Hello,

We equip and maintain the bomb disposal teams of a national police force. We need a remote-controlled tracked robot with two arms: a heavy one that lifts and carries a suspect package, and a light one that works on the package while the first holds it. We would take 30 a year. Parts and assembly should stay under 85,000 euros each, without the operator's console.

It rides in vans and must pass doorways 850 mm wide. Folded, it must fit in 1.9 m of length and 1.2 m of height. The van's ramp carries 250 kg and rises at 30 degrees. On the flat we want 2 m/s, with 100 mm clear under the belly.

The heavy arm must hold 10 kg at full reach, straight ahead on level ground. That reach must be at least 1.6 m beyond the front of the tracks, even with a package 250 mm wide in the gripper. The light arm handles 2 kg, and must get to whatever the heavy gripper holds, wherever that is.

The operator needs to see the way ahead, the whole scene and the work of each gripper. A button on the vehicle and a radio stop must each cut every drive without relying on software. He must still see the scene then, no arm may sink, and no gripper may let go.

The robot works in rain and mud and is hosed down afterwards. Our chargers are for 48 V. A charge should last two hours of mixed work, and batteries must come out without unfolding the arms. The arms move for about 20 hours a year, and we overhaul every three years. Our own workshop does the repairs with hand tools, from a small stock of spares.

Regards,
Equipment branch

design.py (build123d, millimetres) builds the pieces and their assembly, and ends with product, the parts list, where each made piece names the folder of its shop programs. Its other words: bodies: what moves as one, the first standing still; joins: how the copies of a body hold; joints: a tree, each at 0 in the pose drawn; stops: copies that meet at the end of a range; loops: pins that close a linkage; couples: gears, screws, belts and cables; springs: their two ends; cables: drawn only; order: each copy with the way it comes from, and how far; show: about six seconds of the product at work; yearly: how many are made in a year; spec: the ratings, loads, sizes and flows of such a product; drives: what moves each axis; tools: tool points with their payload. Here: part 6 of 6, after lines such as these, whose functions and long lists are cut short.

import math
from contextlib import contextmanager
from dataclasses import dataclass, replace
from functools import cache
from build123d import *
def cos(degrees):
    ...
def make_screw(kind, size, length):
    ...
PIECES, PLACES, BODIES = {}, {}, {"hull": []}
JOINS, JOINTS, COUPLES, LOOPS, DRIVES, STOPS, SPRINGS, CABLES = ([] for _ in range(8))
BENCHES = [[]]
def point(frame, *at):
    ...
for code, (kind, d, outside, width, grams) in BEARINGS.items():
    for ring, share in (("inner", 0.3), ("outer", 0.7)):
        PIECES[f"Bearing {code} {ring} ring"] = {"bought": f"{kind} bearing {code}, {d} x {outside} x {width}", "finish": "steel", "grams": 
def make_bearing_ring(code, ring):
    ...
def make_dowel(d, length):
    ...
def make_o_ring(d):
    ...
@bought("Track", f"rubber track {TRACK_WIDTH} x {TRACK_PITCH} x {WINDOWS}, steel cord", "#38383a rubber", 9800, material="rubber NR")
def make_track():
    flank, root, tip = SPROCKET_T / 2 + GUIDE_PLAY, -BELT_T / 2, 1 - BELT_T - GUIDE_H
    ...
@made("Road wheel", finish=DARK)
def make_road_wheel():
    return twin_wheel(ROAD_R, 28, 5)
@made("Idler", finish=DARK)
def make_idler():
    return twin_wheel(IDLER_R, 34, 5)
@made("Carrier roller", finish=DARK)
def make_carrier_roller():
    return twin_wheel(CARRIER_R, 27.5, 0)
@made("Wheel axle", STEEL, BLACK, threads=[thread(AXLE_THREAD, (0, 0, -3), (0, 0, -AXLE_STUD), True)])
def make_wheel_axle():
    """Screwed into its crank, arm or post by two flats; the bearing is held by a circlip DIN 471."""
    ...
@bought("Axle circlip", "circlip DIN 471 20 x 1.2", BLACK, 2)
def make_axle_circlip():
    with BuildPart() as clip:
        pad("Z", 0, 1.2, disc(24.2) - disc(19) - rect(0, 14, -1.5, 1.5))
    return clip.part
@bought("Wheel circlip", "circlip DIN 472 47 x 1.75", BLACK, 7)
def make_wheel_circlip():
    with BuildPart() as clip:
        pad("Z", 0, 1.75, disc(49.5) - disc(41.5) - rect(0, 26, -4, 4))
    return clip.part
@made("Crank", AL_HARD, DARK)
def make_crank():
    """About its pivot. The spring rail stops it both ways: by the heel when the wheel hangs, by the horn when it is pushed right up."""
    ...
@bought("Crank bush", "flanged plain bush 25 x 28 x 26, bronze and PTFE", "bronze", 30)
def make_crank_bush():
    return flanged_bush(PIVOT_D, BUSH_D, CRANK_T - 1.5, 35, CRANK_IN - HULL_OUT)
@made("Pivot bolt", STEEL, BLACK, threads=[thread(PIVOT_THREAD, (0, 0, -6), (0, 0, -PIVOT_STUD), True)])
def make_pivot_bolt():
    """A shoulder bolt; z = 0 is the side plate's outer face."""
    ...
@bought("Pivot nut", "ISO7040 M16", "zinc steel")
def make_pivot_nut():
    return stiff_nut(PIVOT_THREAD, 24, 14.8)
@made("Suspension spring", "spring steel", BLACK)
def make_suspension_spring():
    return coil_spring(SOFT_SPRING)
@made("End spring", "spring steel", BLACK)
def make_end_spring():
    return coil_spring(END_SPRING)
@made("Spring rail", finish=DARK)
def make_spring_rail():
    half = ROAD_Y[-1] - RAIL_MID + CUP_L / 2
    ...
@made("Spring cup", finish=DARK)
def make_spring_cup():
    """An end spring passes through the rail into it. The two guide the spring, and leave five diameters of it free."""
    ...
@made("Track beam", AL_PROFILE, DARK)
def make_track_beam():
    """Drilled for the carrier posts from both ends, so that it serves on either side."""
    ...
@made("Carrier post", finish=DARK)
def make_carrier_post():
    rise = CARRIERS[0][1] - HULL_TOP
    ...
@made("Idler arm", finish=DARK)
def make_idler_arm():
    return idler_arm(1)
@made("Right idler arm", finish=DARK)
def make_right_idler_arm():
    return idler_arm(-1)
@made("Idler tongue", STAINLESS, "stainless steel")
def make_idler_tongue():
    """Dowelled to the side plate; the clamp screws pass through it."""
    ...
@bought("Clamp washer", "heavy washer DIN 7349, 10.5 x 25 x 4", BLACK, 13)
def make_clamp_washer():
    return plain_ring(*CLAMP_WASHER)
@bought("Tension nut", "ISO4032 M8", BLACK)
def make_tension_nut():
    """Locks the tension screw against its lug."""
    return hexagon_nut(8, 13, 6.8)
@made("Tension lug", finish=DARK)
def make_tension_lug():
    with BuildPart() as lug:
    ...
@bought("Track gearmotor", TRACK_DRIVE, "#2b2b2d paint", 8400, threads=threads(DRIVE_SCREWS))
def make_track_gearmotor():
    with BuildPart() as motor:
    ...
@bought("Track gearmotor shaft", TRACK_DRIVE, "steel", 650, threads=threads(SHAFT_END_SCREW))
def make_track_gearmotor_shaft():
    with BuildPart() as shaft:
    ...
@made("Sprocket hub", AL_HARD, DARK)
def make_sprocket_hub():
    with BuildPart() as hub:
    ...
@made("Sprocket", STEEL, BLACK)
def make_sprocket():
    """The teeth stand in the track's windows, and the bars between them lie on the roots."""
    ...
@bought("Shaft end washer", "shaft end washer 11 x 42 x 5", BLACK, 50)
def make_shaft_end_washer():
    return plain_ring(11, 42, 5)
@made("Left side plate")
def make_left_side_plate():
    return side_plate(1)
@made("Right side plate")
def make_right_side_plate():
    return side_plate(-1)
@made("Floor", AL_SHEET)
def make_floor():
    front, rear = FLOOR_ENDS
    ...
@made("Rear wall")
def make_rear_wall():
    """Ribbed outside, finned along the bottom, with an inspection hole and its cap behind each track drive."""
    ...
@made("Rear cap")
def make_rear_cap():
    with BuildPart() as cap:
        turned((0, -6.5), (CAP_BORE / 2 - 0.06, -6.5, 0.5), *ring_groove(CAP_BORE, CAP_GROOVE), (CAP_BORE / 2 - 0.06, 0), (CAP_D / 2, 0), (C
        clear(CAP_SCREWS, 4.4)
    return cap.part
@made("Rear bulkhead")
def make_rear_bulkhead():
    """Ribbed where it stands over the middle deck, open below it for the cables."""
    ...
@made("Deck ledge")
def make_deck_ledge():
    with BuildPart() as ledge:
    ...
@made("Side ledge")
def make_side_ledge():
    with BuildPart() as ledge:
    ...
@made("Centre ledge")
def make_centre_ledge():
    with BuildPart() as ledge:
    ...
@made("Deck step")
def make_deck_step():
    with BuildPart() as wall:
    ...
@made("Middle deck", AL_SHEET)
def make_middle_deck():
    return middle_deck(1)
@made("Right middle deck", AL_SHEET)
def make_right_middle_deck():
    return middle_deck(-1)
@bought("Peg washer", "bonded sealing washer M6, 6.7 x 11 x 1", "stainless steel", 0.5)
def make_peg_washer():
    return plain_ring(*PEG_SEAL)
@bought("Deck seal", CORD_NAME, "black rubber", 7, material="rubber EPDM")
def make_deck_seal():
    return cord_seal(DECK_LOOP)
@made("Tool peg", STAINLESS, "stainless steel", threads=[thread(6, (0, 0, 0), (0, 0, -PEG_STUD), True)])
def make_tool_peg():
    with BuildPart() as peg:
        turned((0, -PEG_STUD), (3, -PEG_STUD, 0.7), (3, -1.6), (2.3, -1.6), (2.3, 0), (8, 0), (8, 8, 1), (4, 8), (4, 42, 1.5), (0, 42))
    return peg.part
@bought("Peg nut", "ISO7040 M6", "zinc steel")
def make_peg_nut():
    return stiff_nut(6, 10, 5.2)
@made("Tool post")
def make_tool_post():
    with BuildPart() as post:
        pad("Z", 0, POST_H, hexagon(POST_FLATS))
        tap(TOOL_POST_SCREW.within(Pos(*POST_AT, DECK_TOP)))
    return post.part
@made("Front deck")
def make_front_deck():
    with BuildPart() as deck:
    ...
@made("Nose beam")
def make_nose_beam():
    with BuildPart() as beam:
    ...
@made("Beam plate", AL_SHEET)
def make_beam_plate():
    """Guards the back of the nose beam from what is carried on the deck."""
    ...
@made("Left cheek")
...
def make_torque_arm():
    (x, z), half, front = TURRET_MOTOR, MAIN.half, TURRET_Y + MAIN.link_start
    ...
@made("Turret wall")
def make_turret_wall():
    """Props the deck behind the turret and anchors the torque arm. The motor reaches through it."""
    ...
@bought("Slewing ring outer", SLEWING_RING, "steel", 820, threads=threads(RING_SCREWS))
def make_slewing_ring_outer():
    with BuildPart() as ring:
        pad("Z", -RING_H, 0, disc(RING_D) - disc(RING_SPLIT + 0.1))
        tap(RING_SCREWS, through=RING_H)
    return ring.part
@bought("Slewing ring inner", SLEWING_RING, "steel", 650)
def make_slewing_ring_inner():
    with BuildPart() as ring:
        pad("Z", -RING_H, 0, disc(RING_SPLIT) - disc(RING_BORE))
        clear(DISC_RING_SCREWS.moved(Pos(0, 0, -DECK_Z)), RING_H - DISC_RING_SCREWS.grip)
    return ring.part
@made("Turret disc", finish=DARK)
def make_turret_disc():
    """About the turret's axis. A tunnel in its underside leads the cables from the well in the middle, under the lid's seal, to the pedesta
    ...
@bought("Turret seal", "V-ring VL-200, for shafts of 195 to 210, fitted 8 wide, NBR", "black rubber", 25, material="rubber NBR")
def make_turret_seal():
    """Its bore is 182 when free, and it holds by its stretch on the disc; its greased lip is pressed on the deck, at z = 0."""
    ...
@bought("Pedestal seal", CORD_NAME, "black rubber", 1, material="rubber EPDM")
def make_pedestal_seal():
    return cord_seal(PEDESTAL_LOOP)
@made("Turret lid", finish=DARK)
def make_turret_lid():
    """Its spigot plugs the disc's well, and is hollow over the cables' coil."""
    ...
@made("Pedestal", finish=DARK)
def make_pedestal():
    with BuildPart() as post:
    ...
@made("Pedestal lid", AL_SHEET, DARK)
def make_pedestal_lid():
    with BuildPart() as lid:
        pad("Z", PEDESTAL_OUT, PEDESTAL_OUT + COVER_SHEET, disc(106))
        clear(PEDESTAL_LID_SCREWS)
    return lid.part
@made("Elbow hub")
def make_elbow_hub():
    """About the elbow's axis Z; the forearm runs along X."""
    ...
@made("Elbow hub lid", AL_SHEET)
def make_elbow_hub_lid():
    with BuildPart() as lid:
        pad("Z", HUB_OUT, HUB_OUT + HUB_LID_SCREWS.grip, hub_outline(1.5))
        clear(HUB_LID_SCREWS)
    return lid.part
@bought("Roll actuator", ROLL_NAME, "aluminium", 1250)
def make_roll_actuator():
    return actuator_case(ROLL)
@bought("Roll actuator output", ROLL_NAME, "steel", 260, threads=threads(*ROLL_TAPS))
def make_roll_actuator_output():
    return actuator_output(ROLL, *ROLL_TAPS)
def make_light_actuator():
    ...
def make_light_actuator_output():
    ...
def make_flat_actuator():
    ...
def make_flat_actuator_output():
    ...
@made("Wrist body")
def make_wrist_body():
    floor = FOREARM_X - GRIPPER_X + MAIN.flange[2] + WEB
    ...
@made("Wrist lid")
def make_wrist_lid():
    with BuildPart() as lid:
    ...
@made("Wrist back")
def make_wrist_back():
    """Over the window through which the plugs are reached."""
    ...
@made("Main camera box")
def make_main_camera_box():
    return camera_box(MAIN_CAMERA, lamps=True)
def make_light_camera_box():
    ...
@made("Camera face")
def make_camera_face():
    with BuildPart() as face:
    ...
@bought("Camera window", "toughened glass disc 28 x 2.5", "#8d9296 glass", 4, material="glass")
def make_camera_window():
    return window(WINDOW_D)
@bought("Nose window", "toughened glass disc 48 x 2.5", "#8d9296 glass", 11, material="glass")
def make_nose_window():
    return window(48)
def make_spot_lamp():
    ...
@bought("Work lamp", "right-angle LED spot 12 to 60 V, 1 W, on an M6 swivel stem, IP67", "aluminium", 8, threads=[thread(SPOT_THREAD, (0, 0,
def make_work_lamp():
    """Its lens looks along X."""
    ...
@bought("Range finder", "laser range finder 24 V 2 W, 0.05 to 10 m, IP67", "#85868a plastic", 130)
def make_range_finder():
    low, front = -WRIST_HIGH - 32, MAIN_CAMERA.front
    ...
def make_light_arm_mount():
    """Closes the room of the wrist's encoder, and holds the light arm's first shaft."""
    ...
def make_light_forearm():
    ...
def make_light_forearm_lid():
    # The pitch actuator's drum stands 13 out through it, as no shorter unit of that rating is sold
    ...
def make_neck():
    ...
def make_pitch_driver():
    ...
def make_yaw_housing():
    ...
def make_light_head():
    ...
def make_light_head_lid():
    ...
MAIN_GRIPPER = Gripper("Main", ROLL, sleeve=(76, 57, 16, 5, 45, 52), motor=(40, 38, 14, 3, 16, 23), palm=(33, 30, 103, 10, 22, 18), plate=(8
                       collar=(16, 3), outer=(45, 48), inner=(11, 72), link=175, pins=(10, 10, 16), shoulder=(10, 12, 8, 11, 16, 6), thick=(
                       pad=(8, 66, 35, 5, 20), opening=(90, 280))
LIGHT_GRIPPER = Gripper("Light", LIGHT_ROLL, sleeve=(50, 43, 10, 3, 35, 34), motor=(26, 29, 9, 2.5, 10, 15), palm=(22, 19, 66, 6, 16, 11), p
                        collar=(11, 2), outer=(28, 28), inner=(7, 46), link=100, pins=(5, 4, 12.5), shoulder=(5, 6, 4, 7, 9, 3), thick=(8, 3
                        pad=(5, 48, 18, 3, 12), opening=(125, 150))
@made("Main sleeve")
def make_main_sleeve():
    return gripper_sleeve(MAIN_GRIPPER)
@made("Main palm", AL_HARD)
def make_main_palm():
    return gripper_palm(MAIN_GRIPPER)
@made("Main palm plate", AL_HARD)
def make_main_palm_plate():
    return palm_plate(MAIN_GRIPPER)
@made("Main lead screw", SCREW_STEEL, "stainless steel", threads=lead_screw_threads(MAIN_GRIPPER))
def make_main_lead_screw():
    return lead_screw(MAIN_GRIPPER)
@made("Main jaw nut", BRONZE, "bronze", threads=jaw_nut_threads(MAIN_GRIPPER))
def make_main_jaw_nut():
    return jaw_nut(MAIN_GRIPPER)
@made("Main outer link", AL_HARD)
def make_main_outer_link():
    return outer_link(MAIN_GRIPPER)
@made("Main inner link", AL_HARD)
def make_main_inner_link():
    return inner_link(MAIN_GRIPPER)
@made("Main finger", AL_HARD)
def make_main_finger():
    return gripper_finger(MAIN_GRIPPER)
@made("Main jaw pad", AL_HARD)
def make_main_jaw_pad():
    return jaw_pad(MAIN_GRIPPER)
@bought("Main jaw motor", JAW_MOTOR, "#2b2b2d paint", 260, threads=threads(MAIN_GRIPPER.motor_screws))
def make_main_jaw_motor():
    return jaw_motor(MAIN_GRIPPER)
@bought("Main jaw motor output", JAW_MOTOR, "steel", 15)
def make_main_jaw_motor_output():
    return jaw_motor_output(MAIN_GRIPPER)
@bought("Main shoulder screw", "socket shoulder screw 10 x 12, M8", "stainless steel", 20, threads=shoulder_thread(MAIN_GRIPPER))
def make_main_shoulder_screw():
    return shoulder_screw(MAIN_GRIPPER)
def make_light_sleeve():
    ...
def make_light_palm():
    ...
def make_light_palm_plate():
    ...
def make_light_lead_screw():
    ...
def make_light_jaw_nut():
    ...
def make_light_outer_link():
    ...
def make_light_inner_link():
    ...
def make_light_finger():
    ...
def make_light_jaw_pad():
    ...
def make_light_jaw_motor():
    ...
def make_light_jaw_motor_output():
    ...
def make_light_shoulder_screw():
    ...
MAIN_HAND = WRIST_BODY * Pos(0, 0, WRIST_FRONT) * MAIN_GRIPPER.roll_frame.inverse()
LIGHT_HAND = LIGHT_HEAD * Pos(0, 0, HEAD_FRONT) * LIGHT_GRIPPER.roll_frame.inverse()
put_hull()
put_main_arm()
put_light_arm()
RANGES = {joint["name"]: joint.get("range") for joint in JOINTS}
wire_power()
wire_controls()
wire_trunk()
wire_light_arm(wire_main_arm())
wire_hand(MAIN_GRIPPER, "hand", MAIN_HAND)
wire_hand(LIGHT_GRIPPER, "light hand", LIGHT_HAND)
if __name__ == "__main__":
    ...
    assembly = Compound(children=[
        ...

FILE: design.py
        *[place * make_light_cable_bush() for place in PLACES["Light cable bush"]],  # Light cable bush
        *[place * make_light_gearmotor() for place in PLACES["Light gearmotor"]],  # Light gearmotor
        *[place * make_light_gearmotor_output() for place in PLACES["Light gearmotor output"]],  # Light gearmotor output
        *[place * make_light_link_flange() for place in PLACES["Light link flange"]],  # Light link flange
        *[place * make_light_tube() for place in PLACES["Light tube"]],  # Light tube
        *[place * make_light_driver_box() for place in PLACES["Light driver box"]],  # Light driver box
        *[place * make_small_housing() for place in PLACES["Small housing"]],  # Small housing
        *[place * make_small_gear_cover() for place in PLACES["Small gear cover"]],  # Small gear cover
        *[place * make_small_wheel() for place in PLACES["Small wheel"]],  # Small wheel
        *[place * make_small_encoder_lid() for place in PLACES["Small encoder lid"]],  # Small encoder lid
        *[place * make_light_box_lid() for place in PLACES["Light box lid"]],  # Light box lid
        *[place * make_light_arm_mount() for place in PLACES["Light arm mount"]],  # Light arm mount
        *[place * make_neck() for place in PLACES["Neck"]],  # Neck
        *[place * make_flat_actuator() for place in PLACES["Flat actuator"]],  # Flat actuator
        *[place * make_flat_actuator_output() for place in PLACES["Flat actuator output"]],  # Flat actuator output
        *[place * make_light_forearm() for place in PLACES["Light forearm"]],  # Light forearm
        *[place * make_light_forearm_lid() for place in PLACES["Light forearm lid"]],  # Light forearm lid
        *[place * make_pitch_driver() for place in PLACES["Pitch driver"]],  # Pitch driver
        *[place * make_yaw_housing() for place in PLACES["Yaw housing"]],  # Yaw housing
        *[place * make_light_actuator() for place in PLACES["Light actuator"]],  # Light actuator
        *[place * make_light_actuator_output() for place in PLACES["Light actuator output"]],  # Light actuator output
        *[place * make_light_head() for place in PLACES["Light head"]],  # Light head
        *[place * make_spot_lamp() for place in PLACES["Spot lamp"]],  # Spot lamp
        *[place * make_light_head_lid() for place in PLACES["Light head lid"]],  # Light head lid
        *[place * make_light_palm() for place in PLACES["Light palm"]],  # Light palm
        *[place * make_light_jaw_motor() for place in PLACES["Light jaw motor"]],  # Light jaw motor
        *[place * make_light_jaw_motor_output() for place in PLACES["Light jaw motor output"]],  # Light jaw motor output
        *[place * make_light_jaw_nut() for place in PLACES["Light jaw nut"]],  # Light jaw nut
        *[place * make_light_lead_screw() for place in PLACES["Light lead screw"]],  # Light lead screw
        *[place * make_light_palm_plate() for place in PLACES["Light palm plate"]],  # Light palm plate
        *[place * make_light_sleeve() for place in PLACES["Light sleeve"]],  # Light sleeve
        *[place * make_light_outer_link() for place in PLACES["Light outer link"]],  # Light outer link
        *[place * make_light_finger() for place in PLACES["Light finger"]],  # Light finger
        *[place * make_light_jaw_pad() for place in PLACES["Light jaw pad"]],  # Light jaw pad
        *[place * make_light_inner_link() for place in PLACES["Light inner link"]],  # Light inner link
        *[place * make_light_shoulder_screw() for place in PLACES["Light shoulder screw"]],  # Light shoulder screw
        *[place * make_light_camera_box() for place in PLACES["Light camera box"]],  # Light camera box
        *[place * make_bearing_ring("32910", "inner") for place in PLACES["Bearing 32910 inner ring"]],  # Bearing 32910 inner ring
        *[place * make_bearing_ring("32910", "outer") for place in PLACES["Bearing 32910 outer ring"]],  # Bearing 32910 outer ring
        *[place * make_bearing_ring("32912", "inner") for place in PLACES["Bearing 32912 inner ring"]],  # Bearing 32912 inner ring
        *[place * make_bearing_ring("32912", "outer") for place in PLACES["Bearing 32912 outer ring"]],  # Bearing 32912 outer ring
        *[place * make_bearing_ring("30204", "inner") for place in PLACES["Bearing 30204 inner ring"]],  # Bearing 30204 inner ring
        *[place * make_bearing_ring("30204", "outer") for place in PLACES["Bearing 30204 outer ring"]],  # Bearing 30204 outer ring
        *[place * make_bearing_ring("3204", "inner") for place in PLACES["Bearing 3204 inner ring"]],  # Bearing 3204 inner ring
        *[place * make_bearing_ring("3204", "outer") for place in PLACES["Bearing 3204 outer ring"]],  # Bearing 3204 outer ring
        *[place * make_bearing_ring("6910", "inner") for place in PLACES["Bearing 6910 inner ring"]],  # Bearing 6910 inner ring
        *[place * make_bearing_ring("6910", "outer") for place in PLACES["Bearing 6910 outer ring"]],  # Bearing 6910 outer ring
        *[place * make_bearing_ring("6912", "inner") for place in PLACES["Bearing 6912 inner ring"]],  # Bearing 6912 inner ring
        *[place * make_bearing_ring("6912", "outer") for place in PLACES["Bearing 6912 outer ring"]],  # Bearing 6912 outer ring
        *[place * make_bearing_ring("7001", "inner") for place in PLACES["Bearing 7001 inner ring"]],  # Bearing 7001 inner ring
        *[place * make_bearing_ring("7001", "outer") for place in PLACES["Bearing 7001 outer ring"]],  # Bearing 7001 outer ring
        *[place * make_bearing_ring("61805", "inner") for place in PLACES["Bearing 61805 inner ring"]],  # Bearing 61805 inner ring
        *[place * make_bearing_ring("61805", "outer") for place in PLACES["Bearing 61805 outer ring"]],  # Bearing 61805 outer ring
        *[place * make_bearing_ring("6807", "inner") for place in PLACES["Bearing 6807 inner ring"]],  # Bearing 6807 inner ring
        *[place * make_bearing_ring("6807", "outer") for place in PLACES["Bearing 6807 outer ring"]],  # Bearing 6807 outer ring
        *[place * make_bearing_ring("719/8", "inner") for place in PLACES["Bearing 719/8 inner ring"]],  # Bearing 719/8 inner ring
        *[place * make_bearing_ring("719/8", "outer") for place in PLACES["Bearing 719/8 outer ring"]],  # Bearing 719/8 outer ring
        *[place * make_dowel(4, 20) for place in PLACES["Dowel 4x20"]],  # Dowel 4x20
        *[place * make_dowel(5, 10) for place in PLACES["Dowel 5x10"]],  # Dowel 5x10
        *[place * make_dowel(5, 16) for place in PLACES["Dowel 5x16"]],  # Dowel 5x16
        *[place * make_dowel(5, 35) for place in PLACES["Dowel 5x35"]],  # Dowel 5x35
        *[place * make_dowel(8, 14) for place in PLACES["Dowel 8x14"]],  # Dowel 8x14
        *[place * make_dowel(8, 16) for place in PLACES["Dowel 8x16"]],  # Dowel 8x16
        *[place * make_dowel(8, 20) for place in PLACES["Dowel 8x20"]],  # Dowel 8x20
        *[place * make_dowel(10, 35) for place in PLACES["Dowel 10x35"]],  # Dowel 10x35
        *[place * make_dowel(10, 60) for place in PLACES["Dowel 10x60"]],  # Dowel 10x60
        *[place * make_o_ring(41) for place in PLACES["O-ring 41x2"]],  # O-ring 41x2
        *[place * make_o_ring(61) for place in PLACES["O-ring 61x2"]],  # O-ring 61x2
        *[place * make_o_ring(85) for place in PLACES["O-ring 85x2"]],  # O-ring 85x2
        *[place * make_o_ring(107) for place in PLACES["O-ring 107x2"]],  # O-ring 107x2
        *[place * make_o_ring(139) for place in PLACES["O-ring 139x2"]],  # O-ring 139x2
        *[place * make_screw("button", 4, 16) for place in PLACES["Button screw M4x16"]],  # Button screw M4x16
        *[place * make_screw("cap", 2.5, 8) for place in PLACES["Cap screw M2.5x8"]],  # Cap screw M2.5x8
        *[place * make_screw("cap", 2.5, 10) for place in PLACES["Cap screw M2.5x10"]],  # Cap screw M2.5x10
        *[place * make_screw("cap", 2.5, 12) for place in PLACES["Cap screw M2.5x12"]],  # Cap screw M2.5x12
        *[place * make_screw("cap", 3, 8) for place in PLACES["Cap screw M3x8"]],  # Cap screw M3x8
        *[place * make_screw("cap", 3, 10) for place in PLACES["Cap screw M3x10"]],  # Cap screw M3x10
        *[place * make_screw("cap", 3, 12) for place in PLACES["Cap screw M3x12"]],  # Cap screw M3x12
        *[place * make_screw("cap", 3, 16) for place in PLACES["Cap screw M3x16"]],  # Cap screw M3x16
        *[place * make_screw("cap", 3, 35) for place in PLACES["Cap screw M3x35"]],  # Cap screw M3x35
        *[place * make_screw("cap", 4, 8) for place in PLACES["Cap screw M4x8"]],  # Cap screw M4x8
        *[place * make_screw("cap", 4, 10) for place in PLACES["Cap screw M4x10"]],  # Cap screw M4x10
        *[place * make_screw("cap", 4, 12) for place in PLACES["Cap screw M4x12"]],  # Cap screw M4x12
        *[place * make_screw("cap", 4, 16) for place in PLACES["Cap screw M4x16"]],  # Cap screw M4x16
        *[place * make_screw("cap", 4, 30) for place in PLACES["Cap screw M4x30"]],  # Cap screw M4x30
        *[place * make_screw("cap", 4, 35) for place in PLACES["Cap screw M4x35"]],  # Cap screw M4x35
        *[place * make_screw("cap", 4, 40) for place in PLACES["Cap screw M4x40"]],  # Cap screw M4x40
        *[place * make_screw("cap", 5, 10) for place in PLACES["Cap screw M5x10"]],  # Cap screw M5x10
        *[place * make_screw("cap", 5, 12) for place in PLACES["Cap screw M5x12"]],  # Cap screw M5x12
        *[place * make_screw("cap", 5, 16) for place in PLACES["Cap screw M5x16"]],  # Cap screw M5x16
        *[place * make_screw("cap", 5, 20) for place in PLACES["Cap screw M5x20"]],  # Cap screw M5x20
        *[place * make_screw("cap", 5, 40) for place in PLACES["Cap screw M5x40"]],  # Cap screw M5x40
        *[place * make_screw("cap", 5, 45) for place in PLACES["Cap screw M5x45"]],  # Cap screw M5x45
        *[place * make_screw("cap", 5, 50) for place in PLACES["Cap screw M5x50"]],  # Cap screw M5x50
        *[place * make_screw("cap", 6, 12) for place in PLACES["Cap screw M6x12"]],  # Cap screw M6x12
        *[place * make_screw("cap", 6, 16) for place in PLACES["Cap screw M6x16"]],  # Cap screw M6x16
        *[place * make_screw("cap", 6, 25) for place in PLACES["Cap screw M6x25"]],  # Cap screw M6x25
        *[place * make_screw("cap", 6, 30) for place in PLACES["Cap screw M6x30"]],  # Cap screw M6x30
        *[place * make_screw("cap", 8, 20) for place in PLACES["Cap screw M8x20"]],  # Cap screw M8x20
        *[place * make_screw("cap", 8, 25) for place in PLACES["Cap screw M8x25"]],  # Cap screw M8x25
        *[place * make_screw("cap", 8, 30) for place in PLACES["Cap screw M8x30"]],  # Cap screw M8x30
        *[place * make_screw("cap", 10, 25) for place in PLACES["Cap screw M10x25"]],  # Cap screw M10x25
        *[place * make_screw("cap", 10, 50) for place in PLACES["Cap screw M10x50"]],  # Cap screw M10x50
        *[place * make_screw("hex", 8, 90) for place in PLACES["Hexagon bolt M8x90"]],  # Hexagon bolt M8x90
        *[place * make_screw("sunk", 3, 8) for place in PLACES["Countersunk screw M3x8"]],  # Countersunk screw M3x8
        *[place * make_screw("sunk", 3, 10) for place in PLACES["Countersunk screw M3x10"]],  # Countersunk screw M3x10
        *[place * make_screw("sunk", 3, 12) for place in PLACES["Countersunk screw M3x12"]],  # Countersunk screw M3x12
        *[place * make_screw("sunk", 3, 16) for place in PLACES["Countersunk screw M3x16"]],  # Countersunk screw M3x16
        *[place * make_screw("sunk", 4, 10) for place in PLACES["Countersunk screw M4x10"]],  # Countersunk screw M4x10
        *[place * make_screw("sunk", 4, 12) for place in PLACES["Countersunk screw M4x12"]],  # Countersunk screw M4x12
        *[place * make_screw("sunk", 4, 16) for place in PLACES["Countersunk screw M4x16"]],  # Countersunk screw M4x16
        *[place * make_screw("sunk", 5, 12) for place in PLACES["Countersunk screw M5x12"]],  # Countersunk screw M5x12
        *[place * make_screw("sunk", 5, 16) for place in PLACES["Countersunk screw M5x16"]],  # Countersunk screw M5x16
        *[place * make_screw("sunk", 5, 20) for place in PLACES["Countersunk screw M5x20"]],  # Countersunk screw M5x20
        *[place * make_screw("sunk", 5, 25) for place in PLACES["Countersunk screw M5x25"]],  # Countersunk screw M5x25
        *[place * make_screw("sunk", 6, 20) for place in PLACES["Countersunk screw M6x20"]],  # Countersunk screw M6x20
        *[place * make_screw("sunk", 6, 25) for place in PLACES["Countersunk screw M6x25"]],  # Countersunk screw M6x25
        *[place * make_screw("sunk", 8, 20) for place in PLACES["Countersunk screw M8x20"]],  # Countersunk screw M8x20
        *[place * make_screw("set", 3, 4) for place in PLACES["Set screw M3x4"]],  # Set screw M3x4
        *[place * make_screw("set", 4, 6) for place in PLACES["Set screw M4x6"]],  # Set screw M4x6
        *[place * make_screw("set", 4, 8) for place in PLACES["Set screw M4x8"]],  # Set screw M4x8
        *[place * make_screw("set", 6, 8) for place in PLACES["Set screw M6x8"]],  # Set screw M6x8
    ])

product = {
    "name": "Tracked two-arm bomb disposal robot",
    "yearly": 30,
    "pieces": PIECES,
    "bodies": BODIES,
    "joins": JOINS,
    "joints": JOINTS,
    "stops": STOPS,
    "loops": LOOPS,
    "couples": COUPLES,
    "springs": SPRINGS,
    "drives": DRIVES,
    # Rails
    #   48 V battery, 120 A peak: two packs side by side, each with its protection, charged through the socket in the bulkhead and their 15 A fuses.
    #     Plus goes to the main fuse (100 A) and the contactor, minus to the return bar, each by a lead of 25 mm2.
    #   48 V drives, behind the contactor: the track controller (2 x 60 A, two leads of 25 mm2), and beside it the chopper, which holds the rail under 56 V when motors feed back.
    #   48 V arms, from the drives' rail by the 50 A fuse and two cores of 6 mm2: the eleven drives above the turret take 40 A at their rating. The turret has the power board's 15 A fuse.
    #   48 V key: a pack's 5 A fuse, key switch, 3 A fuse on the power board. It feeds the nose lamps, and the contactor's coil through the stop button and the stop receiver in series.
    #     Their second contacts go to the track controller's safe torque off. The button, the operator's stop, or a lost link cuts every drive without the computer, and the brakes close.
    #   12 V, 3.3 A, from the key rail by the power board's converter: computer, radio, stop receiver, nose and mast cameras, 38 W in all. It stays on when the drives are cut.
    #   24 V, 10 A, from the arms' rail by the converter in the forearm: main roll actuator, range finder and, through the actuator's slip ring, the jaw motor.
    #   On each driver board, behind its 15 A fuse: 12 V, 0.5 A for the servo module, which gives 5 V, 0.2 A to the Hall sensors and the joint's encoder.
    # Drivers and inputs
    #   Track motors: the track controller, by three phase leads of 10 mm2 each, and a cable for brake and encoder.
    #   Turret: the driver board on the floor. Shoulder and elbow: the two in the upper arm's box, each on its own branch of the junction block.
    #   Wrist pitch: the one in the forearm's front box, which passes 9 A on to the light arm. Light shoulder and elbow: the two in the light link's box, between the two slip rings.
    #   Each board has three cables: phases; Hall sensors, thermistor and brake; joint encoder.
    #   Light pitch: the driver in the neck. Light yaw, roll and jaws: their own drivers, in a chain through the actuators' slip rings.
    #   CAN and Ethernet run from the computer to the junction blocks. The forearm's has a pair to each gripper camera, which feeds its lamps.
    #     The light gripper's runs beside the supply through four slip rings: light shoulder, elbow, pitch and yaw.
    #   Cameras, range finder and tilt sensor report to the computer, which talks to the operator by the radio. The stop receiver shares the radio's antennas. There is no fan.
    "cables": CABLES,
    # The computer keeps a load chart, from the joints' encoders and the tilt sensor alone: it counts the rated load in a gripper that grips, and stops the arms before
    # they meet the vehicle or bring the common centre of mass within 50 mm of a tipping edge. On level ground the main arm carries its load at full reach ahead,
    # where 16 kg would tip it; over a track, on a slope, or with the light arm loaded and stretched too, the reach is cut back. Folded, it stands on 42 degrees.
    # Over a track and on a slope it counts 10 kg in the main gripper, even before it grips, and the light arm as stretched to it with 2 kg, so that the light arm can follow.
    # While an arm moves, it holds the track motors to 45 A together, to spare the main fuse.
    "tools": [{"on": f"{g.name} palm-1", "at": point(frame, 0, 0, g.outer[1] + g.link * cos(g.angle(g.opening[0])) + g.pad_z), "payload_kg": load}
              for g, frame, load in ((MAIN_GRIPPER, MAIN_HAND, 10), (LIGHT_GRIPPER, LIGHT_HAND, 2))],
    "order": BENCHES[0],
    "show": [{"move": {"left track": 240, "right track": 240, "shoulder": 55, "elbow": 55}, "seconds": 1.2},
             {"move": {"shoulder": 112, "elbow": 72, "turret": 15, "wrist pitch": 25, "main jaws": RANGES["main jaws"][1], "light shoulder": 50, "light elbow": 45}, "seconds": 1.4},
             {"move": {"light shoulder": 135, "light elbow": 130, "light pitch": -25, "light yaw": 25, "light roll": 90, "light jaws": RANGES["light jaws"][1]}, "seconds": 1.2},
             {"move": {"main jaws": 0, "light jaws": RANGES["light jaws"][0]}, "seconds": 0.7},
             {"move": {"shoulder": 85, "elbow": 95, "turret": -40, "wrist pitch": 10, "wrist roll": 90, "light shoulder": 100, "light yaw": -20}, "seconds": 1.5}],
    "spec": {"grams": 185000, "volts": 48},
}
